**Hand-over after the visit: wheeled humanoid robot with dexterous hands**

The customer equips technical colleges and their robotics clubs. It wants a wheeled humanoid for classes in handling and programming, and would take 50 a year. This is a premium product: reliability comes before price. College technicians will repair it with hand tools and plain machines, so a failed joint must come out without scrapping its neighbours.

**Getting about.** Doors are 800 mm wide and 2,000 mm high; the parking bay is 900 mm deep. Ready to run, it may weigh 150 kg. Floors are indoor and dry, with 5 mm unevenness and 1 in 12 ramps, which it climbs fully loaded. Empty it should do 1.3 m/s, and 0.25 m/s with a load.

**Handling.**
- Each arm carries 15 kg, both together 30 kg. Loads mostly ride near the body, but are also held out level over a bench.
- The fingers of one hand alone hold a hanging 5 kg.
- Reach is 700 mm from the shoulder joint to the wrist's mounting face.
- Light parts are picked up 500 mm above the floor, just ahead of the base, and put away at 1,500 mm.
- The wrist must also take the colleges' own grippers: four M4 screws on a 36 mm circle and a 20 mm pilot bore.
- It must see obstacles near the floor and the work before it, and feel the force on each hand.

**Power.** 48 V battery, three hours of class work. One person changes the battery, so it stays under 25 kg.

**Safety.** Students stand close by. From top speed it stops within 1 m. After a stop or a power failure no arm, body or load may drop. Someone held by an arm must be freed without live drives. No cables may hang outside.

Everything else, including processes and suppliers, is open.

**Design reasoning**

## What 15 kg at arm's length asks

The load lies on the palm, 256 mm beyond the wrist's pitch axis, 505 mm beyond the elbow and 870 mm beyond the shoulder. It weighs 147 N. The totals, which include the links' own weight, are estimates still to be tested.

| Joint | Load alone, N m | Total, N m | Chosen unit, rated / peak |
|---|---|---|---|
| Wrist | 147 × 0.256 = 38 | 40 | 42 / 70 |
| Elbow, upper-arm roll | 147 × 0.505 = 74 | 90 | 64 / 120 |
| Shoulder | 147 × 0.870 = 128 | 178 | 140 / 229 |
| Waist, body leaning | – | 165 | 140 / 229 |
| Hip | 294 × 0.870 = 256 | 420 | 420 / 800 |
| Knee, ankle | – | 262 | 420 / 800 |

All stay under the peaks, but several exceed the ratings. Larger gears would not fit the arm barrels, so a duty limit stands, open until the buyer answers: 10 kg an arm in every arm move, or 15 kg for a third of the turns. The knee and ankle need no such limit: the ankle stands 365 mm behind the drive axle and the centre of mass is kept 200 mm behind it, so the loaded robot asks at most 162 × 9.81 × (0.365 − 0.20) = 262 N m there, and the knee never stands farther back. A load at rest hangs on brakes, which hold 0.9 × 120 = 108 N m at the wrist and 2.2 × 160 = 352 N m at elbow, shoulder and waist.

## Reaching low without tipping forward

The drive axle is the front edge of the support, with castors behind. The column's foot stands 365 mm behind the axle; the nose lies 116 mm ahead of it.

| Body | At the brief's limits | Verdict |
|---|---|---|
| Fixed | Shoulder 1,450 mm high; at the nose the wrist face gets no lower than 827 mm | too high |
| Vertical lift | Gets low, but level arms put the load 505 mm ahead of the axle | tips too easily |
| Column folding at ankle, knee and hip | Sits back, so the load is only 334 mm ahead | chosen |

With links of 380 and 365 mm, and joints at 54, 106.5 and 70.5 degrees, the wrist face comes down to 480 mm at a point 83 mm ahead of the nose. The palm is lower still.

With 30 kg held out, the controller keeps the centre of mass 200 mm behind the axle. At an estimated height of 0.82 m the robot tips at 9.81 × 0.20 / 0.82 = 2.4 m/s². The wheel brakes give 260 N / 162 kg = 1.6 m/s².

## One joint layout, eighteen times

Three column joints, the waist and fourteen arm joints share one layout in four sizes: a hollow strain-wave reducer with crossed-roller output bearing, a frameless motor, a spring-applied brake, two encoder rings and a round drive board. Planetary gears would add backlash at every joint of a seven-axis arm.

- Column motor: 3.8 N m × 160 × 0.7 = 426 N m, against 420 rated.
- Column brake: 10 N m × 160 = 1,600 N m, twice the peak.
- Column output: eight M8 on a 66 mm circle each pass 800 / (8 × 0.033) = 3.0 kN at peak. Friction gives about 4 kN at 27 kN preload.

Each column joint drives the left cheek; the right one runs on an 80 × 100 × 10 bearing, and a brace ties the shank's two cheeks.

## A waist that doesn't hang on its gear

Level arms with 30 kg put about 350 N m of tilting on the waist. A crossed-roller ring with a static moment of 1,250 N m carries it. The waist module only turns the body, through a sliding-key coupling that floats 1 mm, since two stiff bearings on one axis would otherwise fight.

## Hands: three fingers and a thumb

A fourth finger would add 29 mm to an 88 mm palm, and two motors. Each digit has two worm gear motors: 0.042 N m × 32 × 0.45 = 0.6 N m. With 5 kg on three hooked fingers, each bears 16 N, which the motor lifts at up to 37 mm from its axis. The worm holds without power, and a clutch slips at 2.2 N m under a knock. A crossed link bends the fingertip.

## Base and battery

Two gear motors of 14 N m on 200 mm wheels push 280 N. The ramp asks 162 × 9.81 × 0.083 = 132 N. At 860 degrees a second the base does 1.5 m/s. The castors are sprung 6 mm each way, so both drive wheels stay on the floor. The rear guard overhangs them by 115 mm, so reversing up a ramp with the castors fully compressed takes 115 / 12 + 7 = 17 mm of its floor gap. It hangs 20 mm up; at 14 mm it would scrape.

The 22 kg battery lies low between the frame's walls and slides out at the rear. It holds 48 × 50 = 2,400 Wh, or 800 W for three hours.

## Materials and processes at 50 a year

| Pieces | Material | Process, and what it asks |
|---|---|---|
| Base frame | S235 | laser-cut plate and sawn tube, welded; tabs locate the walls |
| Column cheeks | 7075 | milled from plate on both faces |
| Arm housings, hip block | A356 | sand cast, 4 mm walls, seats machined with 2 mm stock |
| Pedestal, torso frame | 6061 | cut plate; dowel holes reamed together |
| Motor housings | 6061 | turned, all inner seats in one chucking |
| Rotor shafts | 42CrMo4 | turned and ground |
| Deck halves | ABS | vacuum formed, routed |
| Front skirt; body and head shells | PETG; ABS | printed, filled, painted; too few for moulds |
| Rear skirt, guard, hatch | 5052 | laser-cut; skirt and guard bent |
| Knuckles, phalanges, fingertips | 7075 | milled or turned |

Reducers, motors, brakes, bearings, wheel drives, sensors, computers and battery are bought. The slim reducers are made to order, which ties us to their supplier.

## Cables, stopping and freeing

Power and data run from board to board through the hollow shafts, and a trunk cable passes through the column's shafts to the torso. The roll joints have a spare turn of cable, so they are plugged before they enter their links.

A stop button on the back, one on the base, or a radio stop brings the drives to rest within 1 s. After 1.5 s the relay cuts drive power and the brakes close. To free a person, someone holds a release button and selects one arm joint. Only its brake opens, and its board shorts the motor windings if it turns faster than 10 degrees a second.

## Building and repairing it

Modules are built, calibrated and tested on the bench. Then come base, pedestal, column, deck, waist, torso, arms and hands, and head. Each module comes out by its flange screws once the next link is off; in the column, the trunk cable is drawn out first. The deck parts in two, so each half slides from under the column. Two screws free the hatch.

## Check against the brief

| Target | Verdict |
|---|---|
| Door 800 × 2,000 mm | met: 602 mm over hanging arms, about 1,750 mm high |
| Bay 900 mm | met: 760 mm over the rear stop button |
| 150 kg | to be weighed: budget 115 kg, but the pieces add up to about 132 kg without cables |
| 15 kg an arm | met for holding; missed for continuous lifting |
| 5 kg on the fingers | met for holding, by the worms: at the fingertips 16 × 0.082 = 1.3 N m, against 2.2 at the clutch; lifted only within 37 mm of the joint |
| Reach 700 mm | met: 787 mm |
| Heights 500 and 1,500 mm | met in geometry; balance to be tested |
| 1.3 and 0.25 m/s | met: 1.5 m/s, and 0.3 m/s loaded |
| 5 mm unevenness | met for one wheel at a time, which takes up to 2.5 mm of the castors' 6 mm travel; several at once to be tested |
| Ramp 1 in 12 | met by calculation: 280 N of thrust against 132 N, and in reverse the rear guard clears by 20 - 17 = 3 mm with the castors fully compressed; reversing up it to be tested |
| Three hours | to be tested: needs a mean draw under 800 W |
| Battery under 25 kg | met: 22 kg |
| Stop within 1 m | met by calculation: 1.5 × 1 / 2 = 0.75 m |
| Nothing drops | met for arms, column and fingers; missed for the head, which may nod down |
| Freeing a person | met for arms while the battery is live and the main switch on, missed once the battery is dead or the switch off; fingers must be forced past their clutches |
| Own grippers | met: the force sensor has that circle and a 20 mm spigot |
| Sight and touch | lidar, two depth cameras, a stereo pair and wrist force sensors fitted; fields of view to be tested. The nose's edge hides the floor from the lidar for about 1.6 m, so the cameras' cover there has to be worked out |
| Cables inside | met on the body and arms; missed at the hands, where thin leads lie open under the wrist and beside the knuckles |
| Failed joint comes out | met for the 18 modules, with hand tools; missed for the fingers, whose motors are bonded to their pins |
| Students close by | not shown: the shoulder can swing a hand at 2.1 × 0.87 = 1.8 m/s; contact and pinch forces must be worked out, and arm speeds set by them, before release |
| Reliability | not shown: the life of gears, bearings and cables has to be worked out |
| Cost | not costed |

Weak spots:
- A fingertip pinches with only 0.6 / 0.082 = 7 N; how heavy a part that grips is still to be calculated.
- The neck has no brake and goes slack after a stop.
- Nothing mechanical catches a tip; balance rests on the controller.

Next steps. The model that follows has none of these changes yet, and all seven steps hold up its release:
1. Put two rollers under the nose, ahead of the axle, to catch a tip. Their reach and floor gap have to be worked out for ramps, then tried with 30 kg held level.
2. Give the release button a small reserve battery, so that nobody stays held when the main battery is dead or the main switch off. It must also wake the motion controller, to which the joint selector is wired and which runs on 24 V from the main battery, through the main switch; the circuit, its charging and the battery's size have to be worked out.
3. Choose a servo with a brake for the nod; room for it must be found in the head.
4. Cover the open leads at wrist and knuckles, leaving the fingers free to move. The wrist link swings less than 3 mm above its lead, so room for a cover has to be found there.
5. Hold the finger motors' pins with screws instead of glue, and check the play. A lead and the crossed link run over the ends of each bending joint's pin, so room for the screws has to be found.
6. Ask the buyer whether lifting 15 kg an arm in a third of the arms' turns is enough.
7. Work out the contact and pinch forces on people, and set the arm speeds by them. Work out too the life of gears, bearings and cables, the cameras' cover of the floor ahead, and the weight that a fingertip pinch holds.

design.py (build123d, millimetres) builds the pieces and their assembly, and ends with product, the parts list, where each made piece names the folder of its shop programs. Its other words: bodies: what moves as one, the first standing still; joins: how the copies of a body hold; joints: a tree, each at 0 in the pose drawn; loops: pins that close a linkage; couples: gears, screws, belts and cables; rolls: how it runs on the floor; cables: drawn only; order: each copy with the way it comes from, and how far; show: about six seconds of the product at work; along: threaded on before the wire is fixed; carries: the load of its use; yearly: how many are made in a year; spec: the ratings, loads, sizes and flows of such a product; drives: what moves each axis; tools: tool points with their payload; tolerances: datums, sizes and fits that matter, by piece. Part 1 of 5:

FILE: design.py
"""Wheeled humanoid: differential base, folding column, waist, two seven-axis arms, four-finger hands and a two-axis head."""

import math
from collections import defaultdict
from contextlib import contextmanager
from dataclasses import dataclass
from functools import cache
from types import SimpleNamespace as Sizes

from build123d import *


# ---------------------------------------------------------------- skeleton
WHEEL_D, WHEEL_W, WHEEL_X = 200, 46, 235  # WHEEL_X: the inner face
ANKLE_Y, ANKLE_Z = 365, 357
SHANK, THIGH = 380, 365
WAIST_Z, SHOULDER_Z, NECK_Z, NOD_Z = 117, 348, 471, 528  # above the hip axis
SHOULDER_X, SHOULDER_FLANGE_X = 242, 150
UPPER_ARM, UPPER_ROLL = 365, 209  # from the shoulder to the elbow, and to the roll joint
FOREARM, FORE_ROLL = 249, 170
WRIST, TOOL_FACE = 92, 81

# ---------------------------------------------------------------- pose and ranges; side 1 is the robot's left
ANKLE_POSE, KNEE_POSE, HIP_POSE = 21, 36.5, 20.5
NECK_POSE, NOD_POSE = 0, 0
ARM_POSE = {1: (0, 0, 5, 27, -3, -13, -2), -1: (33, 9, -2, 106, -76, 18, 11)}
DIGIT_POSE = {1: {"thumb": (50, 9), "index": (0, 8), "middle": (0, 6), "ring": (0, 4)},
              -1: {"thumb": (78, 32), "index": (0, 2), "middle": (0, 64), "ring": (0, 64)}}
ARM_AXES = (("shoulder pitch", -175, 175, 120), ("shoulder abduction", -15, 150, 120), ("upper arm roll", -170, 170, 150), ("elbow", -114, 114, 150),
            ("forearm roll", -170, 170, 180), ("wrist pitch", -90, 90, 180), ("wrist cross", -60, 60, 180))  # name, from, to, degrees a second
SPREAD, THUMB_SWING, FLEX = (-12, 12), (0, 80), (0, 80)


# ---------------------------------------------------------------- joint modules
@dataclass(eq=False)
class Module:
    """A joint module: the output face is z = 0 and the body lies below it."""
    size: int
    ratio: int
    rated: float
    peak: float
    grams: int  # of the reducer
    flange: float
    bolts: tuple  # circle, count, thread, length
    nose: float  # output face to flange
    flange_t: float
    body: float
    depth: float
    sleeve: float
    output: float
    output_bolts: tuple
    pilot: float
    motor: Sizes
    tail: Sizes

    def __post_init__(self):
        self.seat = self.nose + self.flange_t + HOUSING_FLANGE
        self.front = self.depth - GENERATOR_L  # the front bearing's rear face
        self.stack = self.depth + 2 + (self.motor.length - self.motor.stack) / 2
        self.wall = self.depth + self.motor.length + 3
        self.brake = self.wall + self.tail.bearing[2] + 1.5
        self.spacers = self.brake + self.tail.brake_h
        self.board = self.spacers + SPACER_H


HOUSING_FLANGE, SPACER_H, ENCODER_H, BOARD_T, SEAT_RING, PILOT_H, PIN_D = 3, 8, 5.6, 1.6, 9, 2, 3
PRESS, SLIP, LEAD_IN = 0.035, 0.04, 0.5  # interference of a bush, clearance, chamfer
RACE_PRESS = {17: 0.01, 25: 0.015, 40: 0.015}  # interference of the rear rotor bearing's seat, by its bore
BOND, STRETCH = 0.025, 0.98  # play for retaining compound; free size of rubber that is stretched on
GENERATOR_L, TUBE_BUSH_L, TUBE_LIP, KEEPER_GRIP = 12, 8, 1, 5.5
SHAFT_FLAT, FLAT_PLAY = 0.4, 0.14  # height of the driving flats in a hub's bore; the rotor shaft's play between them
TUBE_PLAY = 0.06  # the cable tube is ground so far under its nominal size
WASHER_ROOM, WASHER_FREE, WASHER_W = 1.5, 2, 2  # the wave washer's height as fitted and free, and its strip's width
TRACK_W, RING_WEB, RING_STEP, RING_TOP, READ_OUT = 2, 1, 2, 7.4, 0.8  # the motor ring's track and web; the output ring's collar; each chip's middle lies READ_OUT beyond its ring's rim
LEAD_ANGLE, LEAD_RUN, LEAD_BUSH_L = 20, 150, 10  # the motor's leads pass the end wall, the brake and the board, and run on in this direction to their socket
HUB_SOCKET, RIM_SOCKET = 180, 300  # angles of a drive board's two bus sockets
# mouths: the bus sockets' radii and the motor socket's way from its hole; plug: how far a bus plug stands out, and its height; lead: the hole and one core of the motor's leads
# rings: the output's and the motor's encoder ring; poles: of the motor and its ring; washer: its waves and its strip's thickness
TAIL_S = Sizes(name="small", tube=(10, 1), bore=12, bush=13, bearing=(17, 26, 5), code="BEARING 6803", brake=54, brake_h=11, holds=0.9, grams=110, posts=47, screw=(2.5, 25),
               board=56, rings=(18, 34), poles=20, washer=(3, 0.5), mouths=(13, 19, 9), plug=(1, 3.2), lead=(5, 1.5))
TAIL_M = Sizes(name="medium", tube=(16, 1), bore=19, bush=20, bearing=(25, 37, 7), code="BEARING 6805", brake=62, brake_h=14, holds=2.2, grams=205, posts=53, screw=(2.5, 30),
               board=66, rings=(24, 40), poles=28, washer=(4, 0.6), mouths=(16, 25, 14), plug=(4, 3.2), lead=(6, 2.1))
TAIL_L = Sizes(name="large", tube=(28, 1.5), bore=34, bush=36, bearing=(40, 52, 7), code="thin section bearing 40 x 52 x 7, radial, 3.4 kN", brake=96, brake_h=19, holds=10, grams=560, posts=86, screw=(3, 35),
               board=104, rings=(44, 66), poles=28, washer=(5, 0.8), mouths=(31, 44, 18), plug=(8, 5), lead=(7, 2.7))
MOTOR_50 = Sizes(od=50, stack=14, length=22, gap=35, bore=26, rim=1.6, torque=0.5, amps=5, grams=(125, 50))
MOTOR_60 = Sizes(od=60, stack=18, length=27, gap=43, bore=33, rim=1.8, torque=0.85, amps=9.4, grams=(210, 85))
MOTOR_70 = Sizes(od=70, stack=18, length=28, gap=51, bore=40, rim=2, torque=1.25, amps=12, grams=(290, 113))
MOTOR_100 = Sizes(od=100, stack=25, length=37, gap=75, bore=62, rim=2.5, torque=3.8, amps=14.6, grams=(740, 270))
# Rated: the motor's torque through the gear at 70%, but no more than the gear's mean load in running. Peak: the gear's repeated peak.
# With 15 kg held level the wrist bears 40 N m, elbow and upper arm roll 90 and the outstretched shoulder 178: all under their peaks. The barrels take no larger gears.
# A load at rest hangs on the brakes, which neither heats a winding nor wears a gear. In running, the controller keeps each gear's cubic mean load within its rating:
# that is 10 kg in every move, or 15 kg for a third of the turns.
SIZE_17 = Module(17, 120, 42, 70, 460, flange=72, bolts=(65, 6, 3, 16), nose=5, flange_t=6, body=52, depth=26, sleeve=57, output=44, output_bolts=(34, 6, 4, 10), pilot=20, motor=MOTOR_50, tail=TAIL_S)
SIZE_20 = Module(20, 160, 64, 120, 640, flange=84, bolts=(76, 6, 4, 16), nose=5, flange_t=6, body=63, depth=29, sleeve=68, output=56, output_bolts=(44, 6, 5, 12), pilot=28, motor=MOTOR_60, tail=TAIL_M)
SIZE_25 = Module(25, 160, 140, 229, 1050, flange=96, bolts=(88, 12, 4, 16), nose=6, flange_t=6, body=75, depth=36, sleeve=80, output=68, output_bolts=(54, 6, 6, 12), pilot=34, motor=MOTOR_70, tail=TAIL_M)
SIZE_40 = Module(40, 160, 420, 800, 3200, flange=138, bolts=(127, 12, 5, 20), nose=6, flange_t=8, body=108, depth=52, sleeve=116, output=100, output_bolts=(66, 8, 8, 20), pilot=50, motor=MOTOR_100, tail=TAIL_L)
MODULES, TAILS = (SIZE_17, SIZE_20, SIZE_25, SIZE_40), (TAIL_S, TAIL_M, TAIL_L)
HUB = {SIZE_17: (71, 3), SIZE_20: (80, 3), SIZE_25: (80, 4)}  # diameter, thread of its radial screws
HUB_H, HUB_SCREWS, FLOOR = 12, 12, 5  # FLOOR: what an arm's output screws clamp
# The upper body stands on a crossed roller ring RU85. The waist's module only turns it, through an Oldham coupling that floats 1 each way.
WAIST_RING = Sizes(bore=55, outside=120, width=15, lands=(77, 93), circles=(65, 105), screws=8, counterbore=9.5, sunk=5.4, z=85)
WAIST_FLOOR, WAIST_HOLE, SPACER_FLOOR, SPACER_PLAY = 14, 26, 11, 0.2
COUPLING = Sizes(d=49, bore=24, z=96, key=12, depth=10, play=0.03, band=0.012, end_play=0.3, room=1)  # 0.15 degree of lash
HUB_KEY, SLIDER_WAY, SLIDER_ROOT = 5, 7, 2  # the hub's key is low, and the slider's keyway shallow with round roots, so that the web under it carries the torque

# ---------------------------------------------------------------- base
BASE_X, BASE_FRONT, BASE_REAR, SKIRT_Z, SKIRT_SEAM = 283, -116, 605, 45, 130
BASE_NOSE = ((0, -116), (110, -114), (190, -103), (238, -66), (266, 5), (BASE_X, SKIRT_SEAM))  # half the plan, ahead of the seam
CHIN_Z, CHIN_IN, CHIN_RISE = 80, 10, 0.6  # the skirt's front leans in below a crease, which rises toward the wheels
SKIRT_WALL, SKIRT_SHEET, SKIRT_BEND = 3, 2, 6
DECK_FRONT_Z, DECK_Z, DECK_LEVEL_Y, DECK_WALL = 224, 262, 290, 3
DECK_SEAM = 384  # the deck parts in its scoops, so that each half slides out from under the shank
RIDGE_X, RIDGE_IN, RIDGE_OUT, RIDGE_TOP = 146, 34, 72, 298
RIDGE = ((-70, 0), (220, 38), (270, 38), (345, 2), (385, 2), (460, 38), (500, 36), (590, 0))  # y, height over the deck
ARCH_R, ARCH_X = 106, 230
FENDER = ((-42, 205, 231), (-33, 225, 260), (-20, 246, 279), (0, 261, 285), (25, 274, 286), (50, 278, 286), (75, 280, 286), (98, 280, 286), (114, 280, 284))  # angle from the top, x of its root and lip
GUARD = ((BASE_REAR, 20), (500, 20), (440, SKIRT_Z), (440, SKIRT_Z + 5.5), (505, SKIRT_Z + 5.5), (505, SKIRT_Z + 30), (BASE_REAR, SKIRT_Z + 30))  # y, z; what lies above the skirt's edge is bonded to it
NOSE_X, NOSE_Z, NOSE_Y, NOSE_FLOOR = 116, 180, 12, 204
LIDAR_Y, LIDAR_D, LIDAR_TOP = -47, 50, 238
FRAME_Z, FRAME_T, PLATE_T, MOUNT_T, WALL_X, WALL_Y, BRIDGE_Z = 51, 3, 6, 8, 129, (56, 190), 205  # welded frame
FLOOR_Z, BRIDGE_T = FRAME_Z + FRAME_T, 10
WALL_TABS, TAB_L, BULKHEAD_TOP = (150, 420), 30, 252  # the bulkhead ties both castors together over the battery
BEAM_W, BEAM_H, BEAM_WALL = 30, 50, 2  # a closed tube, since the wheels twist it
CASTOR_X, CASTOR_Y, CASTOR_H, CASTOR_D, CASTOR_TRAIL, CASTOR_HOLES = 203, 520, 100, 75, 30, (51.5, 61.5)
MOUNT_X, DRIVE_PILOT, DRIVE_PCD, WHEEL_PCD, RIM_D = 218, 60, 74, 40, 176
WHEEL_WEB, WHEEL_HUB, WHEEL_DISH = 8, 5, (76, 140)
LUG, LUG_HOLE_Z, POST_D = (20, 50), 8, 10
BATTERY, BATTERY_Y = (251, 390, 145), 209
SLIDE, SLIDE_X, BATTERY_STOP, BATTERY_PAD = (20, 380, 2), 109, (30, 40), (24, 100, 8)  # the hatch squeezes the pads by 2
HATCH, HATCH_Z = (310, 170), 131

# ---------------------------------------------------------------- column
SHANK_X, SHANK_T, ANKLE_R, KNEE_R, SHANK_WAIST_R = 110, 28, 88, 76, 700  # SHANK_X: the inner face
THIGH_X, THIGH_T, THIGH_KNEE_R, HIP_R, THIGH_WAIST_R = 85, 23, 78, 75, 640
THIGH_SEAM, THIGH_COVER_TOP, THIGH_BOSS, THIGH_RIB = 112, 262, 6, (140, 200)
CHEEK_FLOOR, CHEEK_RECESS, CHEEK_CHAMFER, COVER_WALL = 10, 124, 3, 3
PEDESTAL_R, PEDESTAL_COVER_R, PEDESTAL_T = 80, 92, 15
FOOT_Z = BRIDGE_Z + BRIDGE_T + PEDESTAL_T
KNEE_LIP, THIGH_BLEND = (7, 24, 2, 6, 1), 16  # the cover's lip: side step, length, end step, corner, height; the blend from its top to the cheeks
THIGH_NOTCH, THIGH_NOTCH_Y, THIGH_GROOVE = (26, 10, 1.5), 87, (2, 0.6)
BRACE_Z, BRACE, BRACE_CHAMFER = 107, (104, 20), 4
FOOT_DOWEL, RIB_DOWEL = (6, 20), (5, 14)
IDLER, STUB_H = (80, 100, 10), 16

# ---------------------------------------------------------------- arms and hip block
# Tee housings: the barrel lies along x with the output face at x = out; the neck rises to z = top, through (diameter, z) points.
SHOULDER_TEE = Sizes(module=SIZE_25, hub=SIZE_25, r=52, out=39, rear=-62, top=SHOULDER_X - SHOULDER_FLANGE_X, band=90, neck=((84, 0), (84, 45), (90, 79)), blend=8, relief=61)
ELBOW_TEE = Sizes(module=SIZE_20, hub=SIZE_20, r=48, out=36, rear=-58, top=UPPER_ARM - UPPER_ROLL, band=88, neck=((88, 0), (87, 70), (91, 146)), blend=20, relief=68)
WRIST_TEE = Sizes(module=SIZE_17, hub=SIZE_17, r=40, out=34, rear=-49, top=FOREARM - FORE_ROLL, band=79, neck=((70, 0), (74, 38), (82, 69)), blend=14, relief=45)
HIP_TEE = Sizes(module=SIZE_40, r=75, out=THIGH_X, rear=1 - THIGH_X, top=COUPLING.z, band=COUPLING.d, neck=((146, 0), (143, 45), (142, 88)), blend=10, relief=78)
RING_W, CAST_WALL, STOCK = 10, 4, 2
# Lofted bodies are rows of: z, half width, front, back, fullness of the front and of the back (0.55 round, 1 nearly square), y of the widest line.
UPPER_LIMB = Sizes(cheek=SIZE_25, module=SIZE_20, inner=39, outer=59, top=-60, recess=76, rows=(
    (1 - UPPER_ROLL, 45.5, -45.5, 45.5, 0.55, 0.55, 0), (-180, 45.5, -46, 45.5, 0.55, 0.55, 0), (-135, 46, -48, 46, 0.58, 0.55, 0), (-95, 47, -54, 48, 0.68, 0.57, -4),
    (-60, 49, -62, 52, 0.85, 0.62, -16), (-25, 52, -71, 52, 1, 0.62, -33), (0, 52, -72, 52, 1, 0.62, -35)))
FORE_LIMB = Sizes(cheek=SIZE_20, module=SIZE_17, inner=36, outer=55, top=-70, recess=60, rows=(
    (1 - FORE_ROLL, 41, -41, 41, 0.55, 0.55, 0), (-148, 41, -44, 41, 0.57, 0.55, 0), (-120, 42, -56, 42, 0.72, 0.55, 0), (-90, 42.5, -62, 43, 0.88, 0.55, -4),
    (-60, 43, -64, 44, 0.95, 0.58, -14), (-22, 47, -66, 44, 1, 0.6, -30), (0, 47, -66, 44, 1, 0.6, -32)))
LID_HOLE, LID_T, SPOT_FACE = 44, 2, 5
LINK_R, LINK_HALF, LINK_CHEEK_R, LINK_OUTER = 41, 40, 38, 51
LINK_EDGE = ((41, 0), (45, 0.8), (48.5, 3), (51.5, 6.5))  # x, and how far the cheek's rounded edge has fallen away
BRACKET_T, BRACKET_FOOT, SENSOR_D, SENSOR_H, TOOL_PCD, TOOL_PILOT = 14, 8, 54, 12, 36, 20
# Caps: diameter, height, screw circle. Oblong covers: radius at the joint, half width near the far end, length between them, corner radius, screw circle.
LUGGED_CAPS = ANKLE_CAP, COLUMN_CAP = (168, 11, 134), (144, 12, 134)
SHOULDER_CAP, SHOULDER_DOME, ELBOW_CAP, WRIST_CAP = (100, 6, 90), (102, 10, 90), (94, 8, 84), (76, 8, 68)
CAP_RIM, CAP_LAND, CAP_WALL, CAP_FIELD, CAP_STEP = 2, 6, 2.75, 0.73, 0.5  # the sunk field is a share of the diameter
CAP_LEDGE, CAP_RISE, CAP_LUG = 15, 4, 14  # the column's caps have a raised middle, with a lug to each screw
ELBOW_COVER, WRIST_COVER, OBLONG_T = (41, 27, 86, 20, 70), (31, 25, 79, 15, 53), 4

# ---------------------------------------------------------------- hands: x is the back of the hand, the fingers point to -z
ADAPTER_D, ADAPTER_H, PALM_T, PALM_END, FINGER_PITCH = 48, 7, 16, -83, 29
THUMB_Y, THUMB_Z = -20, -46
PALM_EDGE = ((23, -ADAPTER_H), (26, -22), (37, -56), (44, PALM_END))  # half width, z
HAND_ROWS = ((-114, 46, -19, 19, 0.9, 0.9, 0), (-100, 47, -22, 22, 0.9, 0.9, 0), (PALM_END, 45, -23, 23, 0.88, 0.88, 0), (-56, 38, -24, 24, 0.85, 0.85, 0),
             (-22, 27, -23, 23, 0.7, 0.7, 0), (-ADAPTER_H - 0.5, 24, -23, 23, 0.58, 0.58, 0))
FINGER_D, KNUCKLE, PHALANX, FINGERTIP, TONGUE = 14, 22, 49, 32, 6
TIP_CHAMFER, TIP_FORK, FORK_PLAY, PIN_PRESS = 0.8, 6, 0.2, 0.02
# Worm gear motors: a wheel of 32 teeth, module 0.5, in the head; in the body a planetary gear 15 long, its flange and a motor 16 long
GEAR_HEAD, GEAR_BODY, WORM_WHEEL, WORM_OFFSET, WORM_L, HEX = (19, 8), (10, 34), (16, 5), 11, 10, 4
HEX_PIN = 3.9  # across flats; retaining compound fills its play in the worm wheel and the knuckle
GEAR_NECK, MOTOR_SCREW_X, MOTOR_BORE = GEAR_HEAD[0] / 2 + 0.5, 21.5, 29.5  # from the joint to the motor's bore and to its screw; the bore's depth
PIVOT_THREAD = 2.5  # length of the link screws' thread, which ends inside the fork's cheek
MOTOR_SLANT = {"index": 15, "middle": 0, "ring": -20}  # the spread motors fan out in the palm
MOTOR_SPOT_FACE = 11.5  # at the mouths of the slanted bores
CRANK, CRANK_ROOT, CRANK_TIP, LINK_T = 4.5, -135, 130, 1.5  # the crossed link's pivots: radius and angles
COWL_RISE, COWL = 2, ((10, 16.5), (17, 19), (32, 17.5), (47, 14))  # the thumb cowl's axis over the knuckle's, and its outline: x, radius
COWL_RIBS = ((17, 36.4), (23, 36.4), (29, 34.4), (35, 32.4))  # the grooves between them: x, diameter
HAND_BOARD, HAND_BOARD_Z, BOARD_SPACER, THUMB_SOCKET, SENSOR_SOCKET = (46, 44), -58, 3, 14, -11

# ---------------------------------------------------------------- torso and head
TORSO_ROWS = ((90, 106, -72, 80, 0.92, 0.92, 0), (94, 116, -82, 88, 0.94, 0.94, 0), (106, 124, -90, 95, 0.95, 0.95, 0), (150, 141, -105, 104, 0.96, 0.96, 0),
              (210, 157, -115, 108, 0.97, 0.97, 0), (270, 164, -119, 108, 0.97, 0.97, 0), (340, 165, -116, 108, 0.97, 0.97, 0), (395, 163, -102, 100, 0.97, 0.97, 0),
              (428, 156, -82, 84, 0.96, 0.96, 0), (445, 143, -62, 65, 0.93, 0.93, 0), (453, 118, -50, 52, 0.8, 0.8, 0), (457, 74, -45, 46, 0.58, 0.58, 0),
              (462, 51, -41, 41, 0.55, 0.55, 0), (470, 40, -37.5, 37.5, 0.55, 0.55, 0), (479, 36.5, -36.5, 36.5, 0.55, 0.55, 0))
# The breastplate's facet runs from a line on the chest up to its crease: x, z of each, and the crease's rise.
BREASTPLATE = ((0, 256, 0, 305, 6), (50, 256, 48, 305, 6), (95, 260, 88, 305, 6), (126, 279, 110, 317, 6), (139, 319, 116, 342, 6), (140, 368, 118, 378, 6), (138, 408, 122, 408, 5), (134, 430, 125, 430, 3))
NECKLINE, NECKLINE_R = (0, -88, 420), 140  # its lowest point
SHELL_WALL, SEAM = 3, 0.4
SIDE_PANEL = {110: ((48, 108), (62, 210), (63, 385), (35, 412)), 180: ((83, 70), (108, 210), (111, 385), (60, 459))}  # half its outline (y, z) at two values of x
SIDE_SCREWS, SIDE_LUG_X = ((75, 211), (13, 414)), 134
CHEST_WINDOW, CHEST_WINDOW_Z, WINDOW_T = (84, 19), 285, 2
RIB_Y, RIB_T, MODULE_PLATE_T, NECK_PLATE_T = 55, 5, 12, 10  # torso frame
COLLAR_D = 66
SERVO_D, SERVO_L, SERVO_PCD, NECK_HOLE = 44, 41, 24, 12  # neck actuators
NECK_BUSH, WAIST_BUSH, RIB_BUSH = (NECK_HOLE - 0.1, 10, 5), (19.9, 16, 10), (7.9, 5, RIB_T + 1)
HEAD_ROWS = ((-16, 54, -68, 58, 0.78, 0.68, 0), (-12, 70, -84, 72, 0.82, 0.68, 0), (2, 84, -95, 86, 0.86, 0.7, 0), (25, 92, -100, 95, 0.88, 0.7, 0), (55, 94, -101, 98, 0.88, 0.7, 0),
             (82, 90, -96, 94, 0.86, 0.69, 0), (103, 77, -83, 80, 0.79, 0.66, 0), (115, 55, -61, 58, 0.7, 0.62, 0), (120, 24, -27, 25, 0.6, 0.58, 0))  # from the nodding axis
VISOR, EYE_X, EYE_Z, EYE_D, FACE_Y = (138, 50), 45, 50, 27, -97
BROW_Z, BROW_Y, EAR_D, EAR_X, EAR_Z = 103, -103, 68, 92, 62
CHIN_PANEL, CHIN_CORNER, CHIN_SEAM = ((34, -11), (25, 15)), 6, 1.2  # half width and z of its two edges
HEAD_SHELF, HEAD_PLATE_T = 32, 3

# ---------------------------------------------------------------- screws: head diameter and height by thread
HEADS = {"ISO4762": {2: (3.8, 2), 2.5: (4.5, 2.5), 3: (5.5, 3), 4: (7, 4), 5: (8.5, 5), 6: (10, 6), 8: (13, 8)},
         "ISO7380": {2.5: (4.7, 1.3), 3: (5.7, 1.65), 4: (7.6, 2.2), 5: (9.5, 2.75), 8: (14, 4.4)},
         "ISO10642": {3: (6.72, 1.86), 4: (8.96, 2.48), 5: (11.2, 3.1), 6: (13.44, 3.72)}, "ISO7045": {2: (4, 1.6)}, "TAPPING": {2.9: (5.5, 2.4)}}
PITCH = {2: 0.4, 2.5: 0.45, 3: 0.5, 4: 0.7, 5: 0.8, 6: 1, 8: 1.25}
CLEARANCE = {2: 2.4, 2.5: 2.9, 2.9: 3.4, 3: 3.4, 4: 4.5, 5: 5.5, 6: 6.6, 8: 9}
TAPPING_PILOT = 2.3

# ================================================================ features
X, Y, Z = Vector(1, 0, 0), Vector(0, 1, 0), Vector(0, 0, 1)
HERE, FLIP = Location(), Rot(180, 0, 0)
ON_BASE = (Align.CENTER, Align.CENTER, Align.MIN)
CUT, KEEP = Mode.SUBTRACT, Mode.INTERSECT
FEATURES = defaultdict(list)  # the holes, seats and turned profiles that have been drawn, for the machines


def facing(at, way, across=None):
    """A place whose z points that way."""
    way = Vector(way)
    return Plane(at, across or (Y if abs(way.X) > 0.9 else X), way).location


def circle_of(diameter, count, z=0, start=0, at=HERE):
    return [at * Rot(0, 0, start + 360 * k / count) * Pos(diameter / 2, 0, z) for k in range(count)]


def radial(diameter, count, z, start=0, at=HERE):
    return [p * Rot(0, 90, 0) for p in circle_of(diameter, count, z, start, at)]


def grid(xs, ys, z=0, at=HERE):
    return [at * Pos(x, y, z) for x in xs for y in ys]


def polar(radius, angle):
    return Vector(radius, 0).rotate(Axis.Z, angle)


def both(value):
    return -value, value


def raised(places, height):
    return [p * Pos(0, 0, height) for p in places]


def polygon(points, radius=0):
    face = Face(Wire.make_polygon([tuple(p) for p in points]))
    face = face if face.normal_at().Z > 0 else -face
    return face.fillet_2d(radius, face.vertices()) if radius else face


def symmetric(half, radius=0):
    """A polygon from the points of its +x half."""
    return polygon([*half, *((-x, y) for x, y in reversed(half))], radius)


def rounded(width, height, radius, x=0, y=0):
    return Pos(x, y) * symmetric([(width / 2, -height / 2), (width / 2, height / 2)], radius)


def slot(width, height, x=0, y=0):
    with BuildSketch() as shape:
        with Locations((x, y)):
            SlotOverall(max(width, height), min(width, height), rotation=90 * (height > width))
    return shape.face()


def prism(face, start, end, plane=Plane.XY, mode=Mode.ADD):
    """Extrudes a flat outline between two heights over a plane."""
    extrude(plane.offset(start) * face, end - start, dir=plane.z_dir, mode=mode)


def block(xs, ys, zs, mode=Mode.ADD):
    with Locations(tuple(sum(span) / 2 for span in (xs, ys, zs))):
        Box(*(abs(b - a) for a, b in (xs, ys, zs)), mode=mode)


def posts(places, diameter, height, mode=Mode.ADD):
    with Locations(*raised(places, height / 2)):
        Cylinder(diameter / 2, abs(height), mode=mode)


def turned(profile, lead_in=LEAD_IN, at=HERE, mode=Mode.ADD):
    """Revolves a closed profile of (diameter, z); its square outer corners get a lead-in chamfer."""
    corners = [Vector(d / 2, z) for d, z in profile]
    if sum(a.cross(b).Z for a, b in zip(corners, corners[1:] + corners[:1])) < 0:
        corners.reverse()
    points = []
    for a, b, c in zip(corners[-1:] + corners, corners, corners[1:] + corners[:1]):
        arrive, leave = (b - a).normalized(), (c - b).normalized()
        size = min(lead_in, 0.4 * (b - a).length, 0.4 * (c - b).length)
        points += [b - arrive * size, b + leave * size] if size and b.X and arrive.cross(leave).Z > 0.99 else [b]
    revolve(at * (Plane.XZ * polygon(points)), Axis.Z.located(at), mode=mode)
    FEATURES["turned"].append([(p.X, p.Y) for p in points])


def ring(outside, inside, z0, z1, lead_in=0, at=HERE, mode=Mode.ADD):
    turned([(inside, z0), (outside, z0), (outside, z1), (inside, z1)], lead_in, at, mode)


def drilled(places, diameter, depth, mouth=(), **finish):
    """Holes that go down from each place and end in a drill's point; mouth: (diameter, depth) points of a wider start."""
    steps = [*(mouth or [(0, 0), (diameter, 0)]), (diameter, depth), (0, depth + 0.3 * diameter)]
    hole = Solid.revolve(Plane.XZ * polygon([(d / 2, -z) for d, z in steps]), 360, Axis.Z)
    add([p * hole for p in places], mode=CUT)
    FEATURES["holes"] += [dict(place=p, d=diameter, depth=depth, **finish) for p in places]


def clear(places, thread, depth):
    drilled(places, CLEARANCE[thread], depth + 0.5)


def countersunk(places, thread, depth):
    head, hole = HEADS["ISO10642"][thread][0], CLEARANCE[thread]
    drilled(places, hole, depth + 0.5, [(0, -0.1), (head + 0.2, -0.1), (hole, (head - hole) / 2)], countersink=head)


def counterbored(places, thread, depth, above):
    """Clearance holes, with room above each place for the screw's head."""
    head = math.ceil(HEADS["ISO4762"].get(thread, (5.5,))[0] + 0.9)
    posts(places, head, above, CUT)
    FEATURES["counterbores"] += [dict(place=p, d=head) for p in places]
    clear(places, thread, depth)


def tapped(places, thread, depth):
    core = round(thread - PITCH[thread] + 0.001, 1 if thread > 3 else 2)
    drilled(places, core, depth + 2 * PITCH[thread], [(0, 0), (thread, 0), (thread, depth), (core, depth)], tap=thread, tap_depth=depth)


def reamed(places, diameter, depth):
    drilled(places, diameter, depth + 1, ream=diameter)


def seat(place, *steps):
    """A stepped bore of (diameter, depth) pairs, the widest first, each with a lead-in."""
    profile, top = [(0, 0)], 0
    for diameter, depth in steps:
        profile += [(diameter + 2 * LEAD_IN, -top), (diameter, -top - LEAD_IN), (diameter, -depth)]
        top = depth
    turned([*profile, (0, -top)], 0, place, CUT)
    FEATURES["seats"].append((place, steps))


def section(z, width, front, back, full_front, full_back, mid):
    """One row of a lofted body: four curved quarters."""
    quarters = []
    for side, y, full, way in ((1, back, full_back, 1), (-1, back, full_back, -1), (-1, front, full_front, 1), (1, front, full_front, -1)):
        poles = [(side * width, mid, z), (side * width, mid + full * (y - mid), z), (side * full * width, y, z), (0, y, z)]
        quarters.append(Edge.make_bezier(*poles[::way]))
    return Wire(quarters)


def even(rows, count):
    """Rows at even steps, on curves that pass through the given ones and never overshoot them."""
    steps = [math.hypot(b[0] - a[0], max(abs(v - u) for u, v in zip(a[1:4], b[1:4]))) for a, b in zip(rows, rows[1:])]
    rates = [[(v - u) / h for u, v in zip(a, b)] for a, b, h in zip(rows, rows[1:], steps)]
    slopes = [rates[0], *([2 * p * q / (p + q) if p * q > 0 else 0 for p, q in zip(a, b)] for a, b in zip(rates, rates[1:])), rates[-1]]
    out = []
    for i in range(count):
        s, k = i * sum(steps) / (count - 1), 0
        while k < len(steps) - 1 and s > steps[k]:
            s, k = s - steps[k], k + 1
        t, h = s / steps[k], steps[k]
        out.append([(1 + 2 * t) * (1 - t) ** 2 * a + t * (1 - t) ** 2 * h * p + t * t * (3 - 2 * t) * b + t * t * (t - 1) * h * q
                    for a, b, p, q in zip(rows[k], rows[k + 1], slopes[k], slopes[k + 1])])
    return out


def inset(rows, wall):
    """The rows of the room inside a wall."""
    out = []
    for k, (z, width, front, back, *rest) in enumerate(rows):
        a, b = rows[max(k - 1, 0)], rows[min(k + 1, len(rows) - 1)]
        lean = math.atan2((b[1] - a[1] - b[2] + a[2]) / 2, b[0] - a[0])
        step = wall * math.cos(lean)
        out.append((z + wall * math.sin(lean), width - step, front + step, back - step, *rest))
    return out


def lofted(rows, count=16):
    return Solid.make_loft([section(*row) for row in even(rows, count)])


def waist_centre(r0, r1, length, waist):
    y = ((r0 + waist) ** 2 - (r1 + waist) ** 2 + length ** 2) / (2 * length)
    return Vector(math.sqrt((r0 + waist) ** 2 - y ** 2), y)


def waisted(r0, r1, length, waist):
    """Two round ends, the first at the origin and the second up y, joined by hollow arcs of radius waist."""
    centre, end = waist_centre(r0, r1, length, waist), Vector(0, length)
    a, b = centre.normalized() * r0, end + (centre - end).normalized() * r1
    with BuildSketch() as shape:
        with BuildLine():
            ThreePointArc((-a.X, a.Y), (0, -r0), a)
            ThreePointArc((-b.X, b.Y), (0, length + r1), b)
            for side in both(1):
                ThreePointArc((side * a.X, a.Y), (side * (centre.X - waist), centre.Y), (side * b.X, b.Y))
        make_face()
    return shape.face()


def oblong(r0, r1, length):
    """Two round ends, the first at the origin and the second down y, joined by tangents."""
    sine = (r0 - r1) / length
    out = Vector(math.sqrt(1 - sine ** 2), -sine)
    a, b = out * r0, Vector(0, -length) + out * r1
    with BuildSketch() as shape:
        with BuildLine():
            ThreePointArc((-a.X, a.Y), (0, r0), a)
            ThreePointArc((-b.X, b.Y), (0, -length - r1), b)
            Line(a, b)
            Line((-a.X, a.Y), (-b.X, b.Y))
        make_face()
    return shape.face()


def mirrored(part, plane=Plane.YZ):
    with BuildPart() as other:
        add(mirror(part, plane, mode=Mode.PRIVATE))
    return other.part


# ================================================================ joint modules
def flange_bolts(m, z, at=HERE):
    return circle_of(*m.bolts[:2], z, 180 / m.bolts[1], at)


def output_bolts(m, z, at=HERE):
    return circle_of(*m.output_bolts[:2], z, 90 - 180 / m.output_bolts[1], at)


def output_pin(m, z, at=HERE):
    return circle_of(m.output_bolts[0], 1, z, 90, at)


def tail_posts(tail, z):
    return circle_of(tail.posts, 3, z)


def lead_way(tail, z):
    return circle_of(tail.posts - 5, 1, z, LEAD_ANGLE)


def keeper_screws(m, z, at=HERE):
    """They hold the reducer on the motor's housing until the module is bolted in."""
    return circle_of(m.bolts[0], 2, z - m.nose - m.flange_t, at=at)


def module_seat(m, at):
    """The bore and tapped holes that take a module whose output face lies at this place, 1 outside the housing."""
    seat(at * Pos(0, 0, -1), (m.flange + 0.6, m.seat - 1), (m.sleeve, m.seat + SEAT_RING))
    tapped(flange_bolts(m, -m.seat, at), m.bolts[2], SEAT_RING + 2)


def output_holes(m, floor, at=HERE):
    """The holes of a piece that lies on a module's output face."""
    clear(output_bolts(m, floor, at), m.output_bolts[2], floor)
    reamed(output_pin(m, floor, at), PIN_D, floor)


def flats(bore, zs, mode, play=0):
    """The two driving flats of a seat: cut from a shaft, with play, or left standing in a hub's bore."""
    depth = SHAFT_FLAT + play / 2
    for side in both(1):
        block((side * (bore / 2 - depth), side * (bore / 2 + depth)), both(math.sqrt(depth * bore)), zs, mode)


def make_reducer_case(m):
    """Circular spline, flange and the crossed roller bearing's outer ring."""
    under, hub = -m.nose - m.flange_t, m.tail.bearing[0] + 7.2
    with BuildPart() as case:
        turned([(m.output + 0.1, -1), (m.sleeve - 1, -1), (m.sleeve - 1, -m.nose), (m.flange, -m.nose), (m.flange, under), (m.body - SLIP, under), (m.body - SLIP, 0.5 - m.depth),
                (hub, 0.5 - m.depth), (hub, 3 - m.depth), (m.output + 0.1, 3 - m.depth)])
        clear(flange_bolts(m, -m.nose), m.bolts[2], m.flange_t)
        counterbored(keeper_screws(m, KEEPER_GRIP), 2.5, KEEPER_GRIP, m.flange_t)
    return case.part


def make_reducer_output(m):
    """The bearing's inner ring with the flexspline, a pilot, a locating pin, and seats for the rotor's front bearing and the cable tube."""
    (tube, wall), (_, race, width) = m.tail.tube, m.tail.bearing
    under, floor, lip = -m.nose - m.flange_t, width + WASHER_ROOM - m.front, PILOT_H - TUBE_LIP
    with BuildPart() as output:
        turned([(tube - 2 * wall, PILOT_H), (m.pilot - 1, PILOT_H), (m.pilot - SLIP, PILOT_H - LEAD_IN), (m.pilot - SLIP, 0), (m.output, 0), (m.output, 3.1 - m.depth),
                (m.output - 2, 3.1 - m.depth), (m.output - 2, under), (race + 5, under), (race + 5, -m.front), (race + BOND, -m.front), (race + BOND, floor),
                (tube, floor), (tube, lip), (tube - 2 * wall, lip)], 0)
        posts(output_bolts(m, 0), m.output_bolts[2], under + 1.5, CUT)
        posts(output_pin(m, 0), PIN_D - SLIP, 3)
    return output.part


def make_wave_generator(m):
    bore, z, cam = m.tail.bearing[0] + 1, -m.depth, -m.front - 1
    with BuildPart() as plug:
        turned([(bore, z), (bore + 6, z), (bore + 6, z + 3.5), (m.output - 2.2, z + 3.5), (m.output - 2.2, cam), (bore + 1.4, cam), (bore + 1.4, -m.front), (bore, -m.front)], 0.2)
        flats(bore, (z + LEAD_IN, cam), Mode.ADD)
    return plug.part


def motor_housing(m):
    top, race, width = -m.nose - m.flange_t, m.tail.bearing[1] + BOND, m.tail.bearing[2]
    sleeve, bore, shoulder = m.sleeve - SLIP * (4 if m is SIZE_40 else 1), m.motor.od + 0.05, -m.stack - m.motor.stack
    with BuildPart() as housing:
        turned([(m.body, top), (m.flange, top), (m.flange, -m.seat), (sleeve, -m.seat), (sleeve, -m.depth - 1), (m.motor.od + 5, -m.depth - 5), (m.motor.od + 5, -m.brake),
                (race - 3, -m.brake), (race - 3, -m.wall - width), (race, -m.wall - width), (race, -m.wall), (m.motor.od - 2, -m.wall), (m.motor.od - 2, shoulder),
                (bore, shoulder), (bore, -m.depth), (m.body, -m.depth)])
        clear(flange_bolts(m, top), m.bolts[2], HOUSING_FLANGE)
        tapped(keeper_screws(m, 0), 2.5, HOUSING_FLANGE + 1)
        rear = Pos(0, 0, -m.brake) * FLIP
        tapped([rear * p for p in tail_posts(m.tail, 0)], m.tail.screw[0], m.brake - m.wall + 1)
        drilled([rear * p for p in lead_way(m.tail, 0)], m.tail.lead[0], m.brake - m.wall + 0.5)
    return housing.part


def make_stator(m):
    motor = m.motor
    end, outer, inner = (motor.length - motor.stack) / 2, motor.od - 2 * motor.rim - 1, motor.gap + 2.6
    with BuildPart() as stator:
        ring(motor.od, motor.gap, -motor.stack, 0, 0.4)
        ring(outer, inner, -motor.stack - end, end, 1.2)  # end windings
    return stator.part


def make_rotor(m):
    with BuildPart() as rotor:
        ring(m.motor.gap - 1.2, m.motor.bore, -m.motor.stack - 2, 2, 0.4)
    return rotor.part


def driving_seats(m):
    """Bore and span of the wave generator and of the brake disc. Both slide on by hand, so that no press loads the bearings; retaining compound takes up their play."""
    journal = m.tail.bearing[0]
    return (journal + 1, (-m.depth, -m.front)), (journal - 1, (-m.brake - 2, -m.spacers - 0.5))


def rotor_shaft(m):
    """Seats, from the front: input bearing (bonded), wave generator, collar, rotor hub, rear bearing (pressed), brake disc, encoder ring; inside, the cable tube's bush."""
    (journal, _, width), end = m.tail.bearing, -m.spacers - 3
    (generator, _), (disc, (shoulder, disc_end)) = driving_seats(m)
    steps = [(journal - BOND, width - m.front), (generator - BOND, -m.front), (journal + 7, -m.depth), (journal + 3 - SLIP, -m.depth - 2),
             (journal + RACE_PRESS[journal], -m.wall), (disc - BOND, shoulder), (journal - 2 - SLIP, disc_end), (m.tail.bush, end), (m.tail.bore, end + TUBE_BUSH_L)]
    with BuildPart() as shaft:
        turned([p for (before, _), (d, z) in zip(steps[-1:] + steps, steps) for p in ((before, z), (d, z))], 0.3)
        for bore, span in driving_seats(m):
            flats(bore, span, CUT, FLAT_PLAY)
    return shaft.part


def rotor_hub(m):
    bore, drum, front, rear = m.tail.bearing[0] + 3, m.motor.bore - SLIP, -m.depth - 2, -m.stack - m.motor.stack - 2
    with BuildPart() as hub:
        turned([(bore, front), (m.motor.bore + 3, front), (m.motor.bore + 3, 2 - m.stack), (drum, 2 - m.stack), (drum, rear), (bore, rear)], 0.3)
    return hub.part


def make_wave_washer(tail):
    """It preloads both rotor bearings with more than the wave generator's thrust at the rated torque; beyond that, the bonded rear bearing holds the shaft."""
    waves, strip = tail.washer
    rise, outside = WASHER_FREE - strip, tail.bearing[1] - 0.4
    rims = [Edge.make_spline([polar(d / 2, 45 * k / waves) + Z * rise * math.sin(math.pi * k / 8) ** 2 for k in range(8 * waves)], periodic=True) for d in (outside, outside - 2 * WASHER_W)]
    with BuildPart() as washer:
        add(Solid.extrude(Face.make_surface_from_curves(*rims), Z * strip))
    return washer.part


def cable_tube(m):
    d, wall = m.tail.tube
    with BuildPart() as tube:
        ring(d - TUBE_PLAY, d - 2 * wall, -m.spacers - 7, PILOT_H - TUBE_LIP)
    return tube.part


def make_tube_bush(tail):
    """It runs on the cable tube's rear end, and keeps the output's encoder ring centred. It is pressed in on a mandrel, which sizes its bore to H7."""
    return make_spacer(tail.bush + PRESS, tail.tube[0], TUBE_BUSH_L)


def make_lead_bush(tail):
    return make_spacer(tail.lead[0] - 0.1, tail.lead[0] - 1, LEAD_BUSH_L)


def make_bearing_ring(sizes, outer):
    bore, outside, width = sizes
    land = (outside - bore) * 0.32
    with BuildPart() as race:
        ring(*((outside, bore + land + 0.1) if outer else (bore + land, bore)), 0, width, 0.3)
    return race.part


def make_brake_yoke(tail):
    """Coil, springs, armature and counter plate."""
    hub, disc = tail.bearing[0] + 5, tail.posts - 12
    with BuildPart() as yoke:
        turned([(hub, 0), (tail.brake, 0), (tail.brake, tail.brake_h), (hub, tail.brake_h), (hub, 4.1), (disc, 4.1), (disc, 1.9), (hub, 1.9)], 0)
        clear(tail_posts(tail, tail.brake_h), tail.screw[0], tail.brake_h)
        posts(lead_way(tail, 0), tail.lead[0], tail.brake_h, CUT)
    return yoke.part


def make_brake_disc(tail):
    bore = tail.bearing[0] - 1
    with BuildPart() as disc:
        turned([(bore, 2), (tail.posts - 13, 2), (tail.posts - 13, 4), (bore + 5, 4), (bore + 5, 10), (bore, 10)], 0.3)
        flats(bore, (2 + LEAD_IN, 10 - LEAD_IN), Mode.ADD)
    return disc.part


def make_motor_ring(tail):
    """A steel dish. The narrow track on its rim has the motor's poles, whose field dies away before the output's chip."""
    bore, outer, web = tail.bearing[0] - 2, tail.rings[1], 0.5 + RING_WEB
    inner = outer - 2 * TRACK_W
    with BuildPart() as magnet:
        turned([(bore, 0.5), (outer, 0.5), (outer, ENCODER_H), (inner, ENCODER_H), (inner, web), (bore + 2, web), (bore + 2, 3), (bore, 3)], 0.3)
    return magnet.part


def make_output_ring(tail):
    """Two poles, across the diameter. Its collar rises beside the chip."""
    bore, outer = tail.tube[0] + SLIP, tail.rings[0]
    collar = outer - 2 * RING_STEP
    with BuildPart() as magnet:
        turned([(bore, 3.4), (outer, 3.4), (outer, ENCODER_H), (collar, ENCODER_H), (collar, RING_TOP), (bore, RING_TOP)], 0)
    return magnet.part


def drive_board(tail):
    with BuildPart() as board:
        ring(tail.board, tail.tube[0] + 2, 0, BOARD_T)
        posts(circle_of(tail.board, 1, 0, RIM_SOCKET), 8, BOARD_T, CUT)  # notch for the bus cable
        posts(tail_posts(tail, 0), tail.screw[0] + 0.2, BOARD_T, CUT)
        prism(Pos(lead_way(tail, 0)[0].position) * Rot(0, 0, LEAD_RUN) * slot(1.6 * tail.lead[0], tail.lead[0], 0.3 * tail.lead[0]), 0, BOARD_T, mode=CUT)
    return board.part


def hub_screws(m, diameter, at=HERE):
    return radial(diameter, HUB_SCREWS, RING_W / 2 + (m is SIZE_25), 180 / HUB_SCREWS, at)


def roll_hub(m):
    d, thread = HUB[m]
    with BuildPart() as hub:
        turned([(m.pilot, 0), (d - SLIP, 0), (d - SLIP, HUB_H), (d - 15, HUB_H), (d - 15, FLOOR), (m.pilot, FLOOR)])
        output_holes(m, FLOOR)
        tapped(hub_screws(m, d), thread, 9)
    return hub.part


def ring_screws(outer, z, at=HERE):
    return circle_of(WAIST_RING.circles[outer], WAIST_RING.screws, z, 180 / WAIST_RING.screws, at)


def make_waist_ring(outer):
    """The inner ring is tapped M5 right through; the outer is counterbored."""
    r, rollers = WAIST_RING, sum(WAIST_RING.lands) / 2
    with BuildPart() as race:
        ring(*((r.outside, r.lands[1]) if outer else (r.lands[0], r.bore)), 0, r.width, LEAD_IN)
        ring(*((r.lands[1], rollers + 0.1) if outer else (rollers, r.lands[0])), 1, r.width - 1)
        posts(ring_screws(outer, 0), CLEARANCE[5] if outer else 5, r.width, CUT)
        if outer:
            posts(ring_screws(True, r.width), r.counterbore, -r.sunk, CUT)
    return race.part


WAIST_SPACER_Z = WAIST_RING.z + WAIST_RING.width
WAIST_SPACER_H = WAIST_Z + SIZE_25.seat - WAIST_SPACER_Z
SLIDER_H = WAIST_Z - FLOOR - COUPLING.z - COUPLING.end_play


def make_waist_spacer():
    """A cup: its spigot centres it in the inner ring. The module drops into its bore with play, which the coupling takes up."""
    spigot, land, hole = WAIST_RING.bore - SLIP, WAIST_RING.lands[0], COUPLING.d + 2 * COUPLING.room
    bore, body = SIZE_25.flange + SPACER_PLAY, WAIST_RING.circles[1] + 9
    with BuildPart() as spacer:
        turned([(hole, -3), (spigot, -3), (spigot, 0), (land, 0), (land, 1), (body, 1), (body, WAIST_SPACER_H), (bore, WAIST_SPACER_H), (bore, SPACER_FLOOR), (hole, SPACER_FLOOR)])
        tapped(ring_screws(True, WAIST_SPACER_H), 5, 15)
        counterbored(ring_screws(False, SPACER_FLOOR - WAIST_RING.sunk), 5, SPACER_FLOOR - WAIST_RING.sunk, WAIST_RING.sunk)
    return spacer.part


def keyway(top, plane, depth=COUPLING.depth, root=0):
    """A slot of the coupling, with its lead-in, square to that plane."""
    half = COUPLING.key / 2
    slit = symmetric([(half, top - depth), (half, top - LEAD_IN), (half + 2 * LEAD_IN, top + LEAD_IN)])
    prism(slit.fillet_2d(root, slit.vertices().group_by(Axis.Y)[0]) if root else slit, *both(COUPLING.d / 2), plane, CUT)


def key_flanks(root, tip, plane):
    """Leaves a key of the coupling standing on a round boss, square to that plane."""
    half = (COUPLING.key - COUPLING.play) / 2
    for side in both(1):
        prism(polygon([(side * half, root), (side * COUPLING.d, root), (side * COUPLING.d, tip), (side * half, tip)]), *both(COUPLING.d), plane, CUT)


def make_waist_slider():
    """The coupling's middle piece, greased: its key slides in the hip block, and the hub's key slides across it."""
    tip = COUPLING.end_play - COUPLING.depth
    with BuildPart() as slider:
        ring(COUPLING.d, COUPLING.bore, tip, SLIDER_H, LEAD_IN)
        key_flanks(0, tip, Plane.YZ)
        keyway(SLIDER_H, Plane.XZ, SLIDER_WAY, SLIDER_ROOT)
    return slider.part


def make_waist_hub():
    m, bore, tip = SIZE_25, round(WAIST_BUSH[0]), FLOOR + HUB_KEY
    with BuildPart() as hub:
        turned([(m.pilot, 0), (m.output + 4, 0), (m.output + 4, FLOOR), (COUPLING.d, FLOOR), (COUPLING.d, tip), (bore, tip), (bore, PILOT_H + 0.5), (m.pilot, PILOT_H + 0.5)])
        key_flanks(FLOOR, tip, Plane.XZ)
        countersunk(output_bolts(m, FLOOR), m.output_bolts[2], FLOOR)
        reamed(output_pin(m, FLOOR), PIN_D, FLOOR)
    return hub.part


# ================================================================ arms and hip block
def cap_screws(cap, z=0, at=HERE):
    return circle_of(cap[-1], 3, z, 90, at)


def cap_hollow(cap):
    d, _, screw_circle = cap
    return min(screw_circle - CAP_LAND, d - 2 * CAP_LEDGE + 4 if cap in LUGGED_CAPS else d)

def round_cap(cap):
    d, height, _ = cap
    hollow, deep = cap_hollow(cap), height - CAP_WALL
    with BuildPart() as cover:
        turned([(0, height), (d - 2 * (height - CAP_RIM), height), (d, CAP_RIM), (d, 0), (hollow, 0), (hollow - 2 * deep, deep), (0, deep)], 0)
        if cap in LUGGED_CAPS:
            with BuildSketch(Plane.XY.offset(height - CAP_RISE)) as ledge:
                Circle(d)
                Circle(d / 2 - CAP_LEDGE, mode=CUT)
                with PolarLocations(d, 3, 90):
                    Rectangle(2 * d, CAP_LUG, mode=CUT)
                fillet([v for v in ledge.vertices() if Vector(v.X, v.Y).length < d / 2], 5.5)
            extrude(amount=CAP_RISE, mode=CUT)
        else:
            ring(CAP_FIELD * d, 0, height - CAP_STEP, height, mode=CUT)
        counterbored(cap_screws(cap, CAP_RIM), 2.5, CAP_RIM, height)
    return cover.part


def make_shoulder_rear_cap():
    d, height, screw_circle = SHOULDER_DOME
    with BuildPart() as cover:
        Cylinder(d / 2, height, align=ON_BASE)
        fillet(cover.edges().group_by(Axis.Z)[-1], height - 1)
        ring(screw_circle - CAP_LAND - 2, 0, -height, height - 2.5, 3, mode=CUT)
        counterbored(cap_screws(SHOULDER_DOME, CAP_RIM), 2.5, CAP_RIM, height)
    return cover.part


def oblong_cover(sizes):
    near, far, length, corner, screw_circle = sizes
    with BuildPart() as cover:
        with BuildSketch() as outline:  # the far end is square, with round corners
            add(oblong(near, near - (near - far) * (length + far) / length, length + far))
            split(bisect_by=Plane.XZ.offset(length + far), keep=Keep.BOTTOM)
            fillet(outline.vertices().group_by(Axis.Y)[0], corner)
        extrude(amount=OBLONG_T)
        chamfer(cover.edges().group_by(Axis.Z)[-1], 1.5)
        if sizes is WRIST_COVER:
            ring(screw_circle, 0, OBLONG_T - 0.5, OBLONG_T, mode=CUT)
        counterbored(cap_screws(sizes, 2), 2.5, 2, OBLONG_T)
    return cover.part


def tee_output(t):
    return facing((t.out, 0, 0), X)


def tee_rear(t):
    return facing((t.rear, 0, 0), -X, -Y)


def tee_neck(t):
    """The output face of the module that carries this housing."""
    return Pos(0, 0, t.top) * FLIP


def tee_blank(t):
    """The barrel, overlong, blended into the neck."""
    neck = [(d / 2, z) for d, z in t.neck]
    with BuildPart() as tee:
        Cylinder(t.r, 4 * t.r, rotation=(0, 90, 0))
        with BuildSketch(Plane.XZ):
            with BuildLine():
                ThreePointArc(*neck)
                Polyline(neck[-1], (0, neck[-1][1]), (0, 0), neck[0])
            make_face()
        revolve(axis=Axis.Z)
        fillet(tee.edges().filter_by(GeomType.BSPLINE), t.blend)
    return tee.part


def tee_core(t, cap=None):
    """The cored room, which runs out through all three mouths."""
    m, room = t.module, 2 * (t.r - CAST_WALL)
    length, inner = t.out - t.rear, m.seat + SEAT_RING - 1
    tail = [(room, -length - 25), (0, -length - 25)] if cap else [(room, 20 - length), (IDLER[1] - 8, 17 - length), (IDLER[1] - 8, -length - 25), (0, -length - 25)]
    with BuildPart() as core:
        turned([(0, 25), (m.sleeve - 2 * STOCK, 25), (m.sleeve - 2 * STOCK, -inner), (room, -inner), *tail], 1.5, tee_output(t))
        if cap:
            window, mouth = t.r / 2 - 1, HUB[t.hub][0] - 8
            low = Plane.XY.offset(t.r - 16).shift_origin((min(t.out - inner - window - 2, 0), 0, t.r - 16))
            high = min(t.top - HUB_H - 3, t.r + 34)
            loft([Face(Wire.make_circle(window, low)), Face(Wire.make_circle(mouth / 2, Plane.XY.offset(high)))])
            belly = [(mouth + 7, high + 5), (mouth + 9, t.top - HUB_H - 10), (mouth, t.top - HUB_H - 5)] if t.top - high > 40 else []
            turned([(0, high), (mouth, high), *belly, (mouth, t.top + 25), (0, t.top + 25)], 0)
            posts(cap_screws(cap, STOCK + 1, tee_rear(t)), 9, -14, CUT)  # lugs for the cap's screws
        else:
            ring(t.neck[-1][0] - 16, 0, 20, t.neck[-1][1] - WAIST_FLOOR, 4)  # the hip block's wide neck is hollow
            ring(WAIST_HOLE, 0, t.r - 16, t.top + 25)
    return core.part


def tee_barrel(t, cap=None):
    add(tee_blank(t))
    ring(t.band, 0, t.neck[-1][1] - (0 if cap else 1), t.top, 0 if cap else LEAD_IN)
    posts([tee_rear(t)], 3 * t.r, 2 * t.r, CUT)
    posts(raised([tee_output(t)], -1), 2 * t.relief, 2 * t.r, CUT)  # the next link's cheek swings here
    add(tee_core(t, cap), mode=CUT)
    module_seat(t.module, tee_output(t))


def tee_housing(t, cap):
    hub, thread = HUB[t.hub]
    with BuildPart() as housing:
        tee_barrel(t, cap)
        seat(Pos(0, 0, t.top), (hub, HUB_H))
        countersunk(hub_screws(t.hub, t.band, tee_neck(t)), thread, (t.band - hub) / 2)
        tapped(cap_screws(cap, 0, tee_rear(t)), 2.5, 7)
    return housing.part


def make_hip_block():
    t, r = HIP_TEE, WAIST_RING
    rim = t.neck[-1][1]
    with BuildPart() as housing:
        tee_barrel(t)
        seat(tee_rear(t), (IDLER[1] + BOND, STUB_H - 1))
        turned([(t.band, rim), (t.band, r.z - 1), (r.lands[1], r.z - 1), (r.lands[1], r.z), (r.outside + BOND, r.z), (r.outside + BOND, rim - LEAD_IN),
                (r.outside + BOND + 2 * LEAD_IN, rim)], 0, mode=CUT)  # seat of the RU85's outer ring
        tapped(ring_screws(True, r.z), 5, 13)
        keyway(t.top, Plane.YZ)
    return housing.part


def limb_cheek(limb):
    """The output face of the module that carries this limb."""
    return facing((0, -limb.inner, 0), -Y)


def limb_output(limb):
    return Pos(0, 0, limb.rows[0][0] - 1) * FLIP


def lid_screws(limb, z=0):
    return grid(both(LID_HOLE / 2 + 7), [0], limb.top + z)


FOREARM_SCREW = facing((0, 42.5, FORE_LIMB.top - 4.5), Y)  # sunk in the wall, under the lid's edge


def limb_blank(limb):
    """A tube that flows into one round cheek."""
    z, width, *rest = limb.rows[-1]
    crown = [(z + width * math.sin(math.radians(a)), width * math.cos(math.radians(a)), *rest) for a in range(12, 85, 12)]
    return lofted([*limb.rows, *crown], 30)


def limb_core(limb):
    m, end = limb.module, limb.rows[0][0]
    low, high = end + m.seat + SEAT_RING - 2, limb.top - 6
    rows = [[z, width, max(front, 5 - limb.outer), *rest] for z, width, front, *rest in even(inset(limb.rows, CAST_WALL), 14) if low + 4 < z < high - 4]
    with BuildPart() as core:
        add(lofted([[low, *inset(limb.rows, CAST_WALL)[0][1:]], *rows, [high, *rows[-1][1:]]], 10))
        ring(m.sleeve - 2 * STOCK, 0, end - 25, low + 1)
        ring(LID_HOLE, 0, high - 1, limb.top + 25)
        prism(rounded(20, 9, 3, 0, -limb.inner - FLOOR - 4), high - 12, 12 - limb.recess / 2)  # cable way into the cheek
    return core.part


def limb_link(limb, cap):
    thick = limb.outer - limb.inner
    with BuildPart() as link:
        add(limb_blank(limb))
        block(both(80), (-limb.inner, 80), (limb.top, 80), CUT)  # the joint's barrel lies beside the cheek
        block(both(80), (-100, -limb.outer), (-250, 80), CUT)
        add(limb_core(limb), mode=CUT)
        module_seat(limb.module, limb_output(limb))
        seat(limb_cheek(limb) * Pos(0, 0, thick), (limb.recess, thick - FLOOR), (limb.cheek.pilot, thick))
        output_holes(limb.cheek, FLOOR, limb_cheek(limb))
        tapped(cap_screws(cap, thick, limb_cheek(limb)), 2.5, 7)
        tapped(lid_screws(limb), 2.5, 7)
        if limb is FORE_LIMB:
            posts([FOREARM_SCREW], SPOT_FACE, 3, CUT)
            tapped([FOREARM_SCREW], 2, 5)
    return link.part


def limb_lid(limb):
    row = min(even(limb.rows, 60), key=lambda r: abs(r[0] - limb.top))
    with BuildPart() as lid:
        prism(Face(section(0, row[1] - 1, row[2], row[3] - 1, *row[4:])), limb.top, limb.top + LID_T)
        block(both(80), (-100, 1 - limb.inner), both(100), CUT)
        clear(lid_screws(limb, LID_T), 2.5, LID_T)
    return lid.part


LINK_CHEEK = tee_output(WRIST_TEE)


def link_output(side):
    return facing((0, side * (LINK_HALF + 1), -WRIST), Y * side) * Rot(0, 0, -120 * (side > 0))


def link_rear(side):
    return facing((0, -side * LINK_HALF, -WRIST), -Y * side, X * side)


def wrist_link_outline(shrink):
    r, half, low = LINK_CHEEK_R - shrink, LINK_HALF + 3 - shrink, -WRIST - LINK_R - 5
    with BuildSketch() as outline:
        with BuildLine():
            ThreePointArc((-r, 0), (0, r), (r, 0))
            Polyline((r, 0), (half, -WRIST), (half - 2, low), (2 - half, low), (-half, -WRIST), (-r, 0))
        make_face()
    return outline.face()


def wrist_link_outside():
    inner, bottom = WRIST_TEE.out, -WRIST - LINK_R
    with BuildPart() as link:
        prism(wrist_link_outline(0), -LINK_R - 1, LINK_EDGE[0][0], Plane.YZ)
        loft([Plane.YZ.offset(x) * wrist_link_outline(shrink) for x, shrink in LINK_EDGE])
        with BuildSketch(Plane.XZ) as side:
            with BuildLine():
                Polyline((0, bottom), (LINK_OUTER, bottom), (LINK_OUTER, 50), (inner, 50), (inner, LINK_R - WRIST), (0, LINK_R - WRIST))
                ThreePointArc((0, LINK_R - WRIST), (-LINK_R, -WRIST), (0, bottom))
            make_face()
            fillet(side.vertices().group_by(Axis.Y)[0].sort_by(Axis.X)[-1], 30)
        extrude(amount=LINK_HALF, both=True, mode=KEEP)
    return link.part


def wrist_link_core(side):
    m, room = SIZE_17, 2 * (LINK_R - CAST_WALL)
    inner, far = m.seat + SEAT_RING - 1, 2 * LINK_HALF + 26
    with BuildPart() as core:
        turned([(0, 25), (m.sleeve - 2 * STOCK, 25), (m.sleeve - 2 * STOCK, -inner), (room, -inner), (room, -far), (0, -far)], 1.5, link_output(side))
        posts(cap_screws(WRIST_CAP, STOCK + 1, link_rear(side)), 9, -14, CUT)
    return core.part


def wrist_link(side):
    thick = LINK_OUTER - WRIST_TEE.out
    with BuildPart() as link:
        add(wrist_link_outside())
        add(wrist_link_core(side), mode=CUT)
        module_seat(SIZE_17, link_output(side))
        tapped(cap_screws(WRIST_CAP, 0, link_rear(side)), 2.5, 7)
        prism(oblong(22, 16, 80), WRIST_TEE.out + FLOOR, LINK_OUTER, Plane.YZ, CUT)  # cable way under the cover
        seat(LINK_CHEEK * Pos(0, 0, FLOOR), (SIZE_17.pilot, FLOOR))
        drilled([LINK_CHEEK * Pos(-4 * side, -66, FLOOR)], 20, 20)
        output_holes(SIZE_17, FLOOR, LINK_CHEEK)
        tapped(cap_screws(WRIST_COVER, thick, LINK_CHEEK), 2.5, 7)
    return link.part


BRACKET_CHEEK = facing((0, LINK_HALF + 1, 0), Y)
BRACKET_SOLE = SENSOR_H - TOOL_FACE
BRACKET_CABLE_WAY, PLUG_WAY = Pos(0, 51, -21) * Rot(-20, 0, 0), 10


def tool_screws(z):
    return circle_of(TOOL_PCD, 4, z, 45)
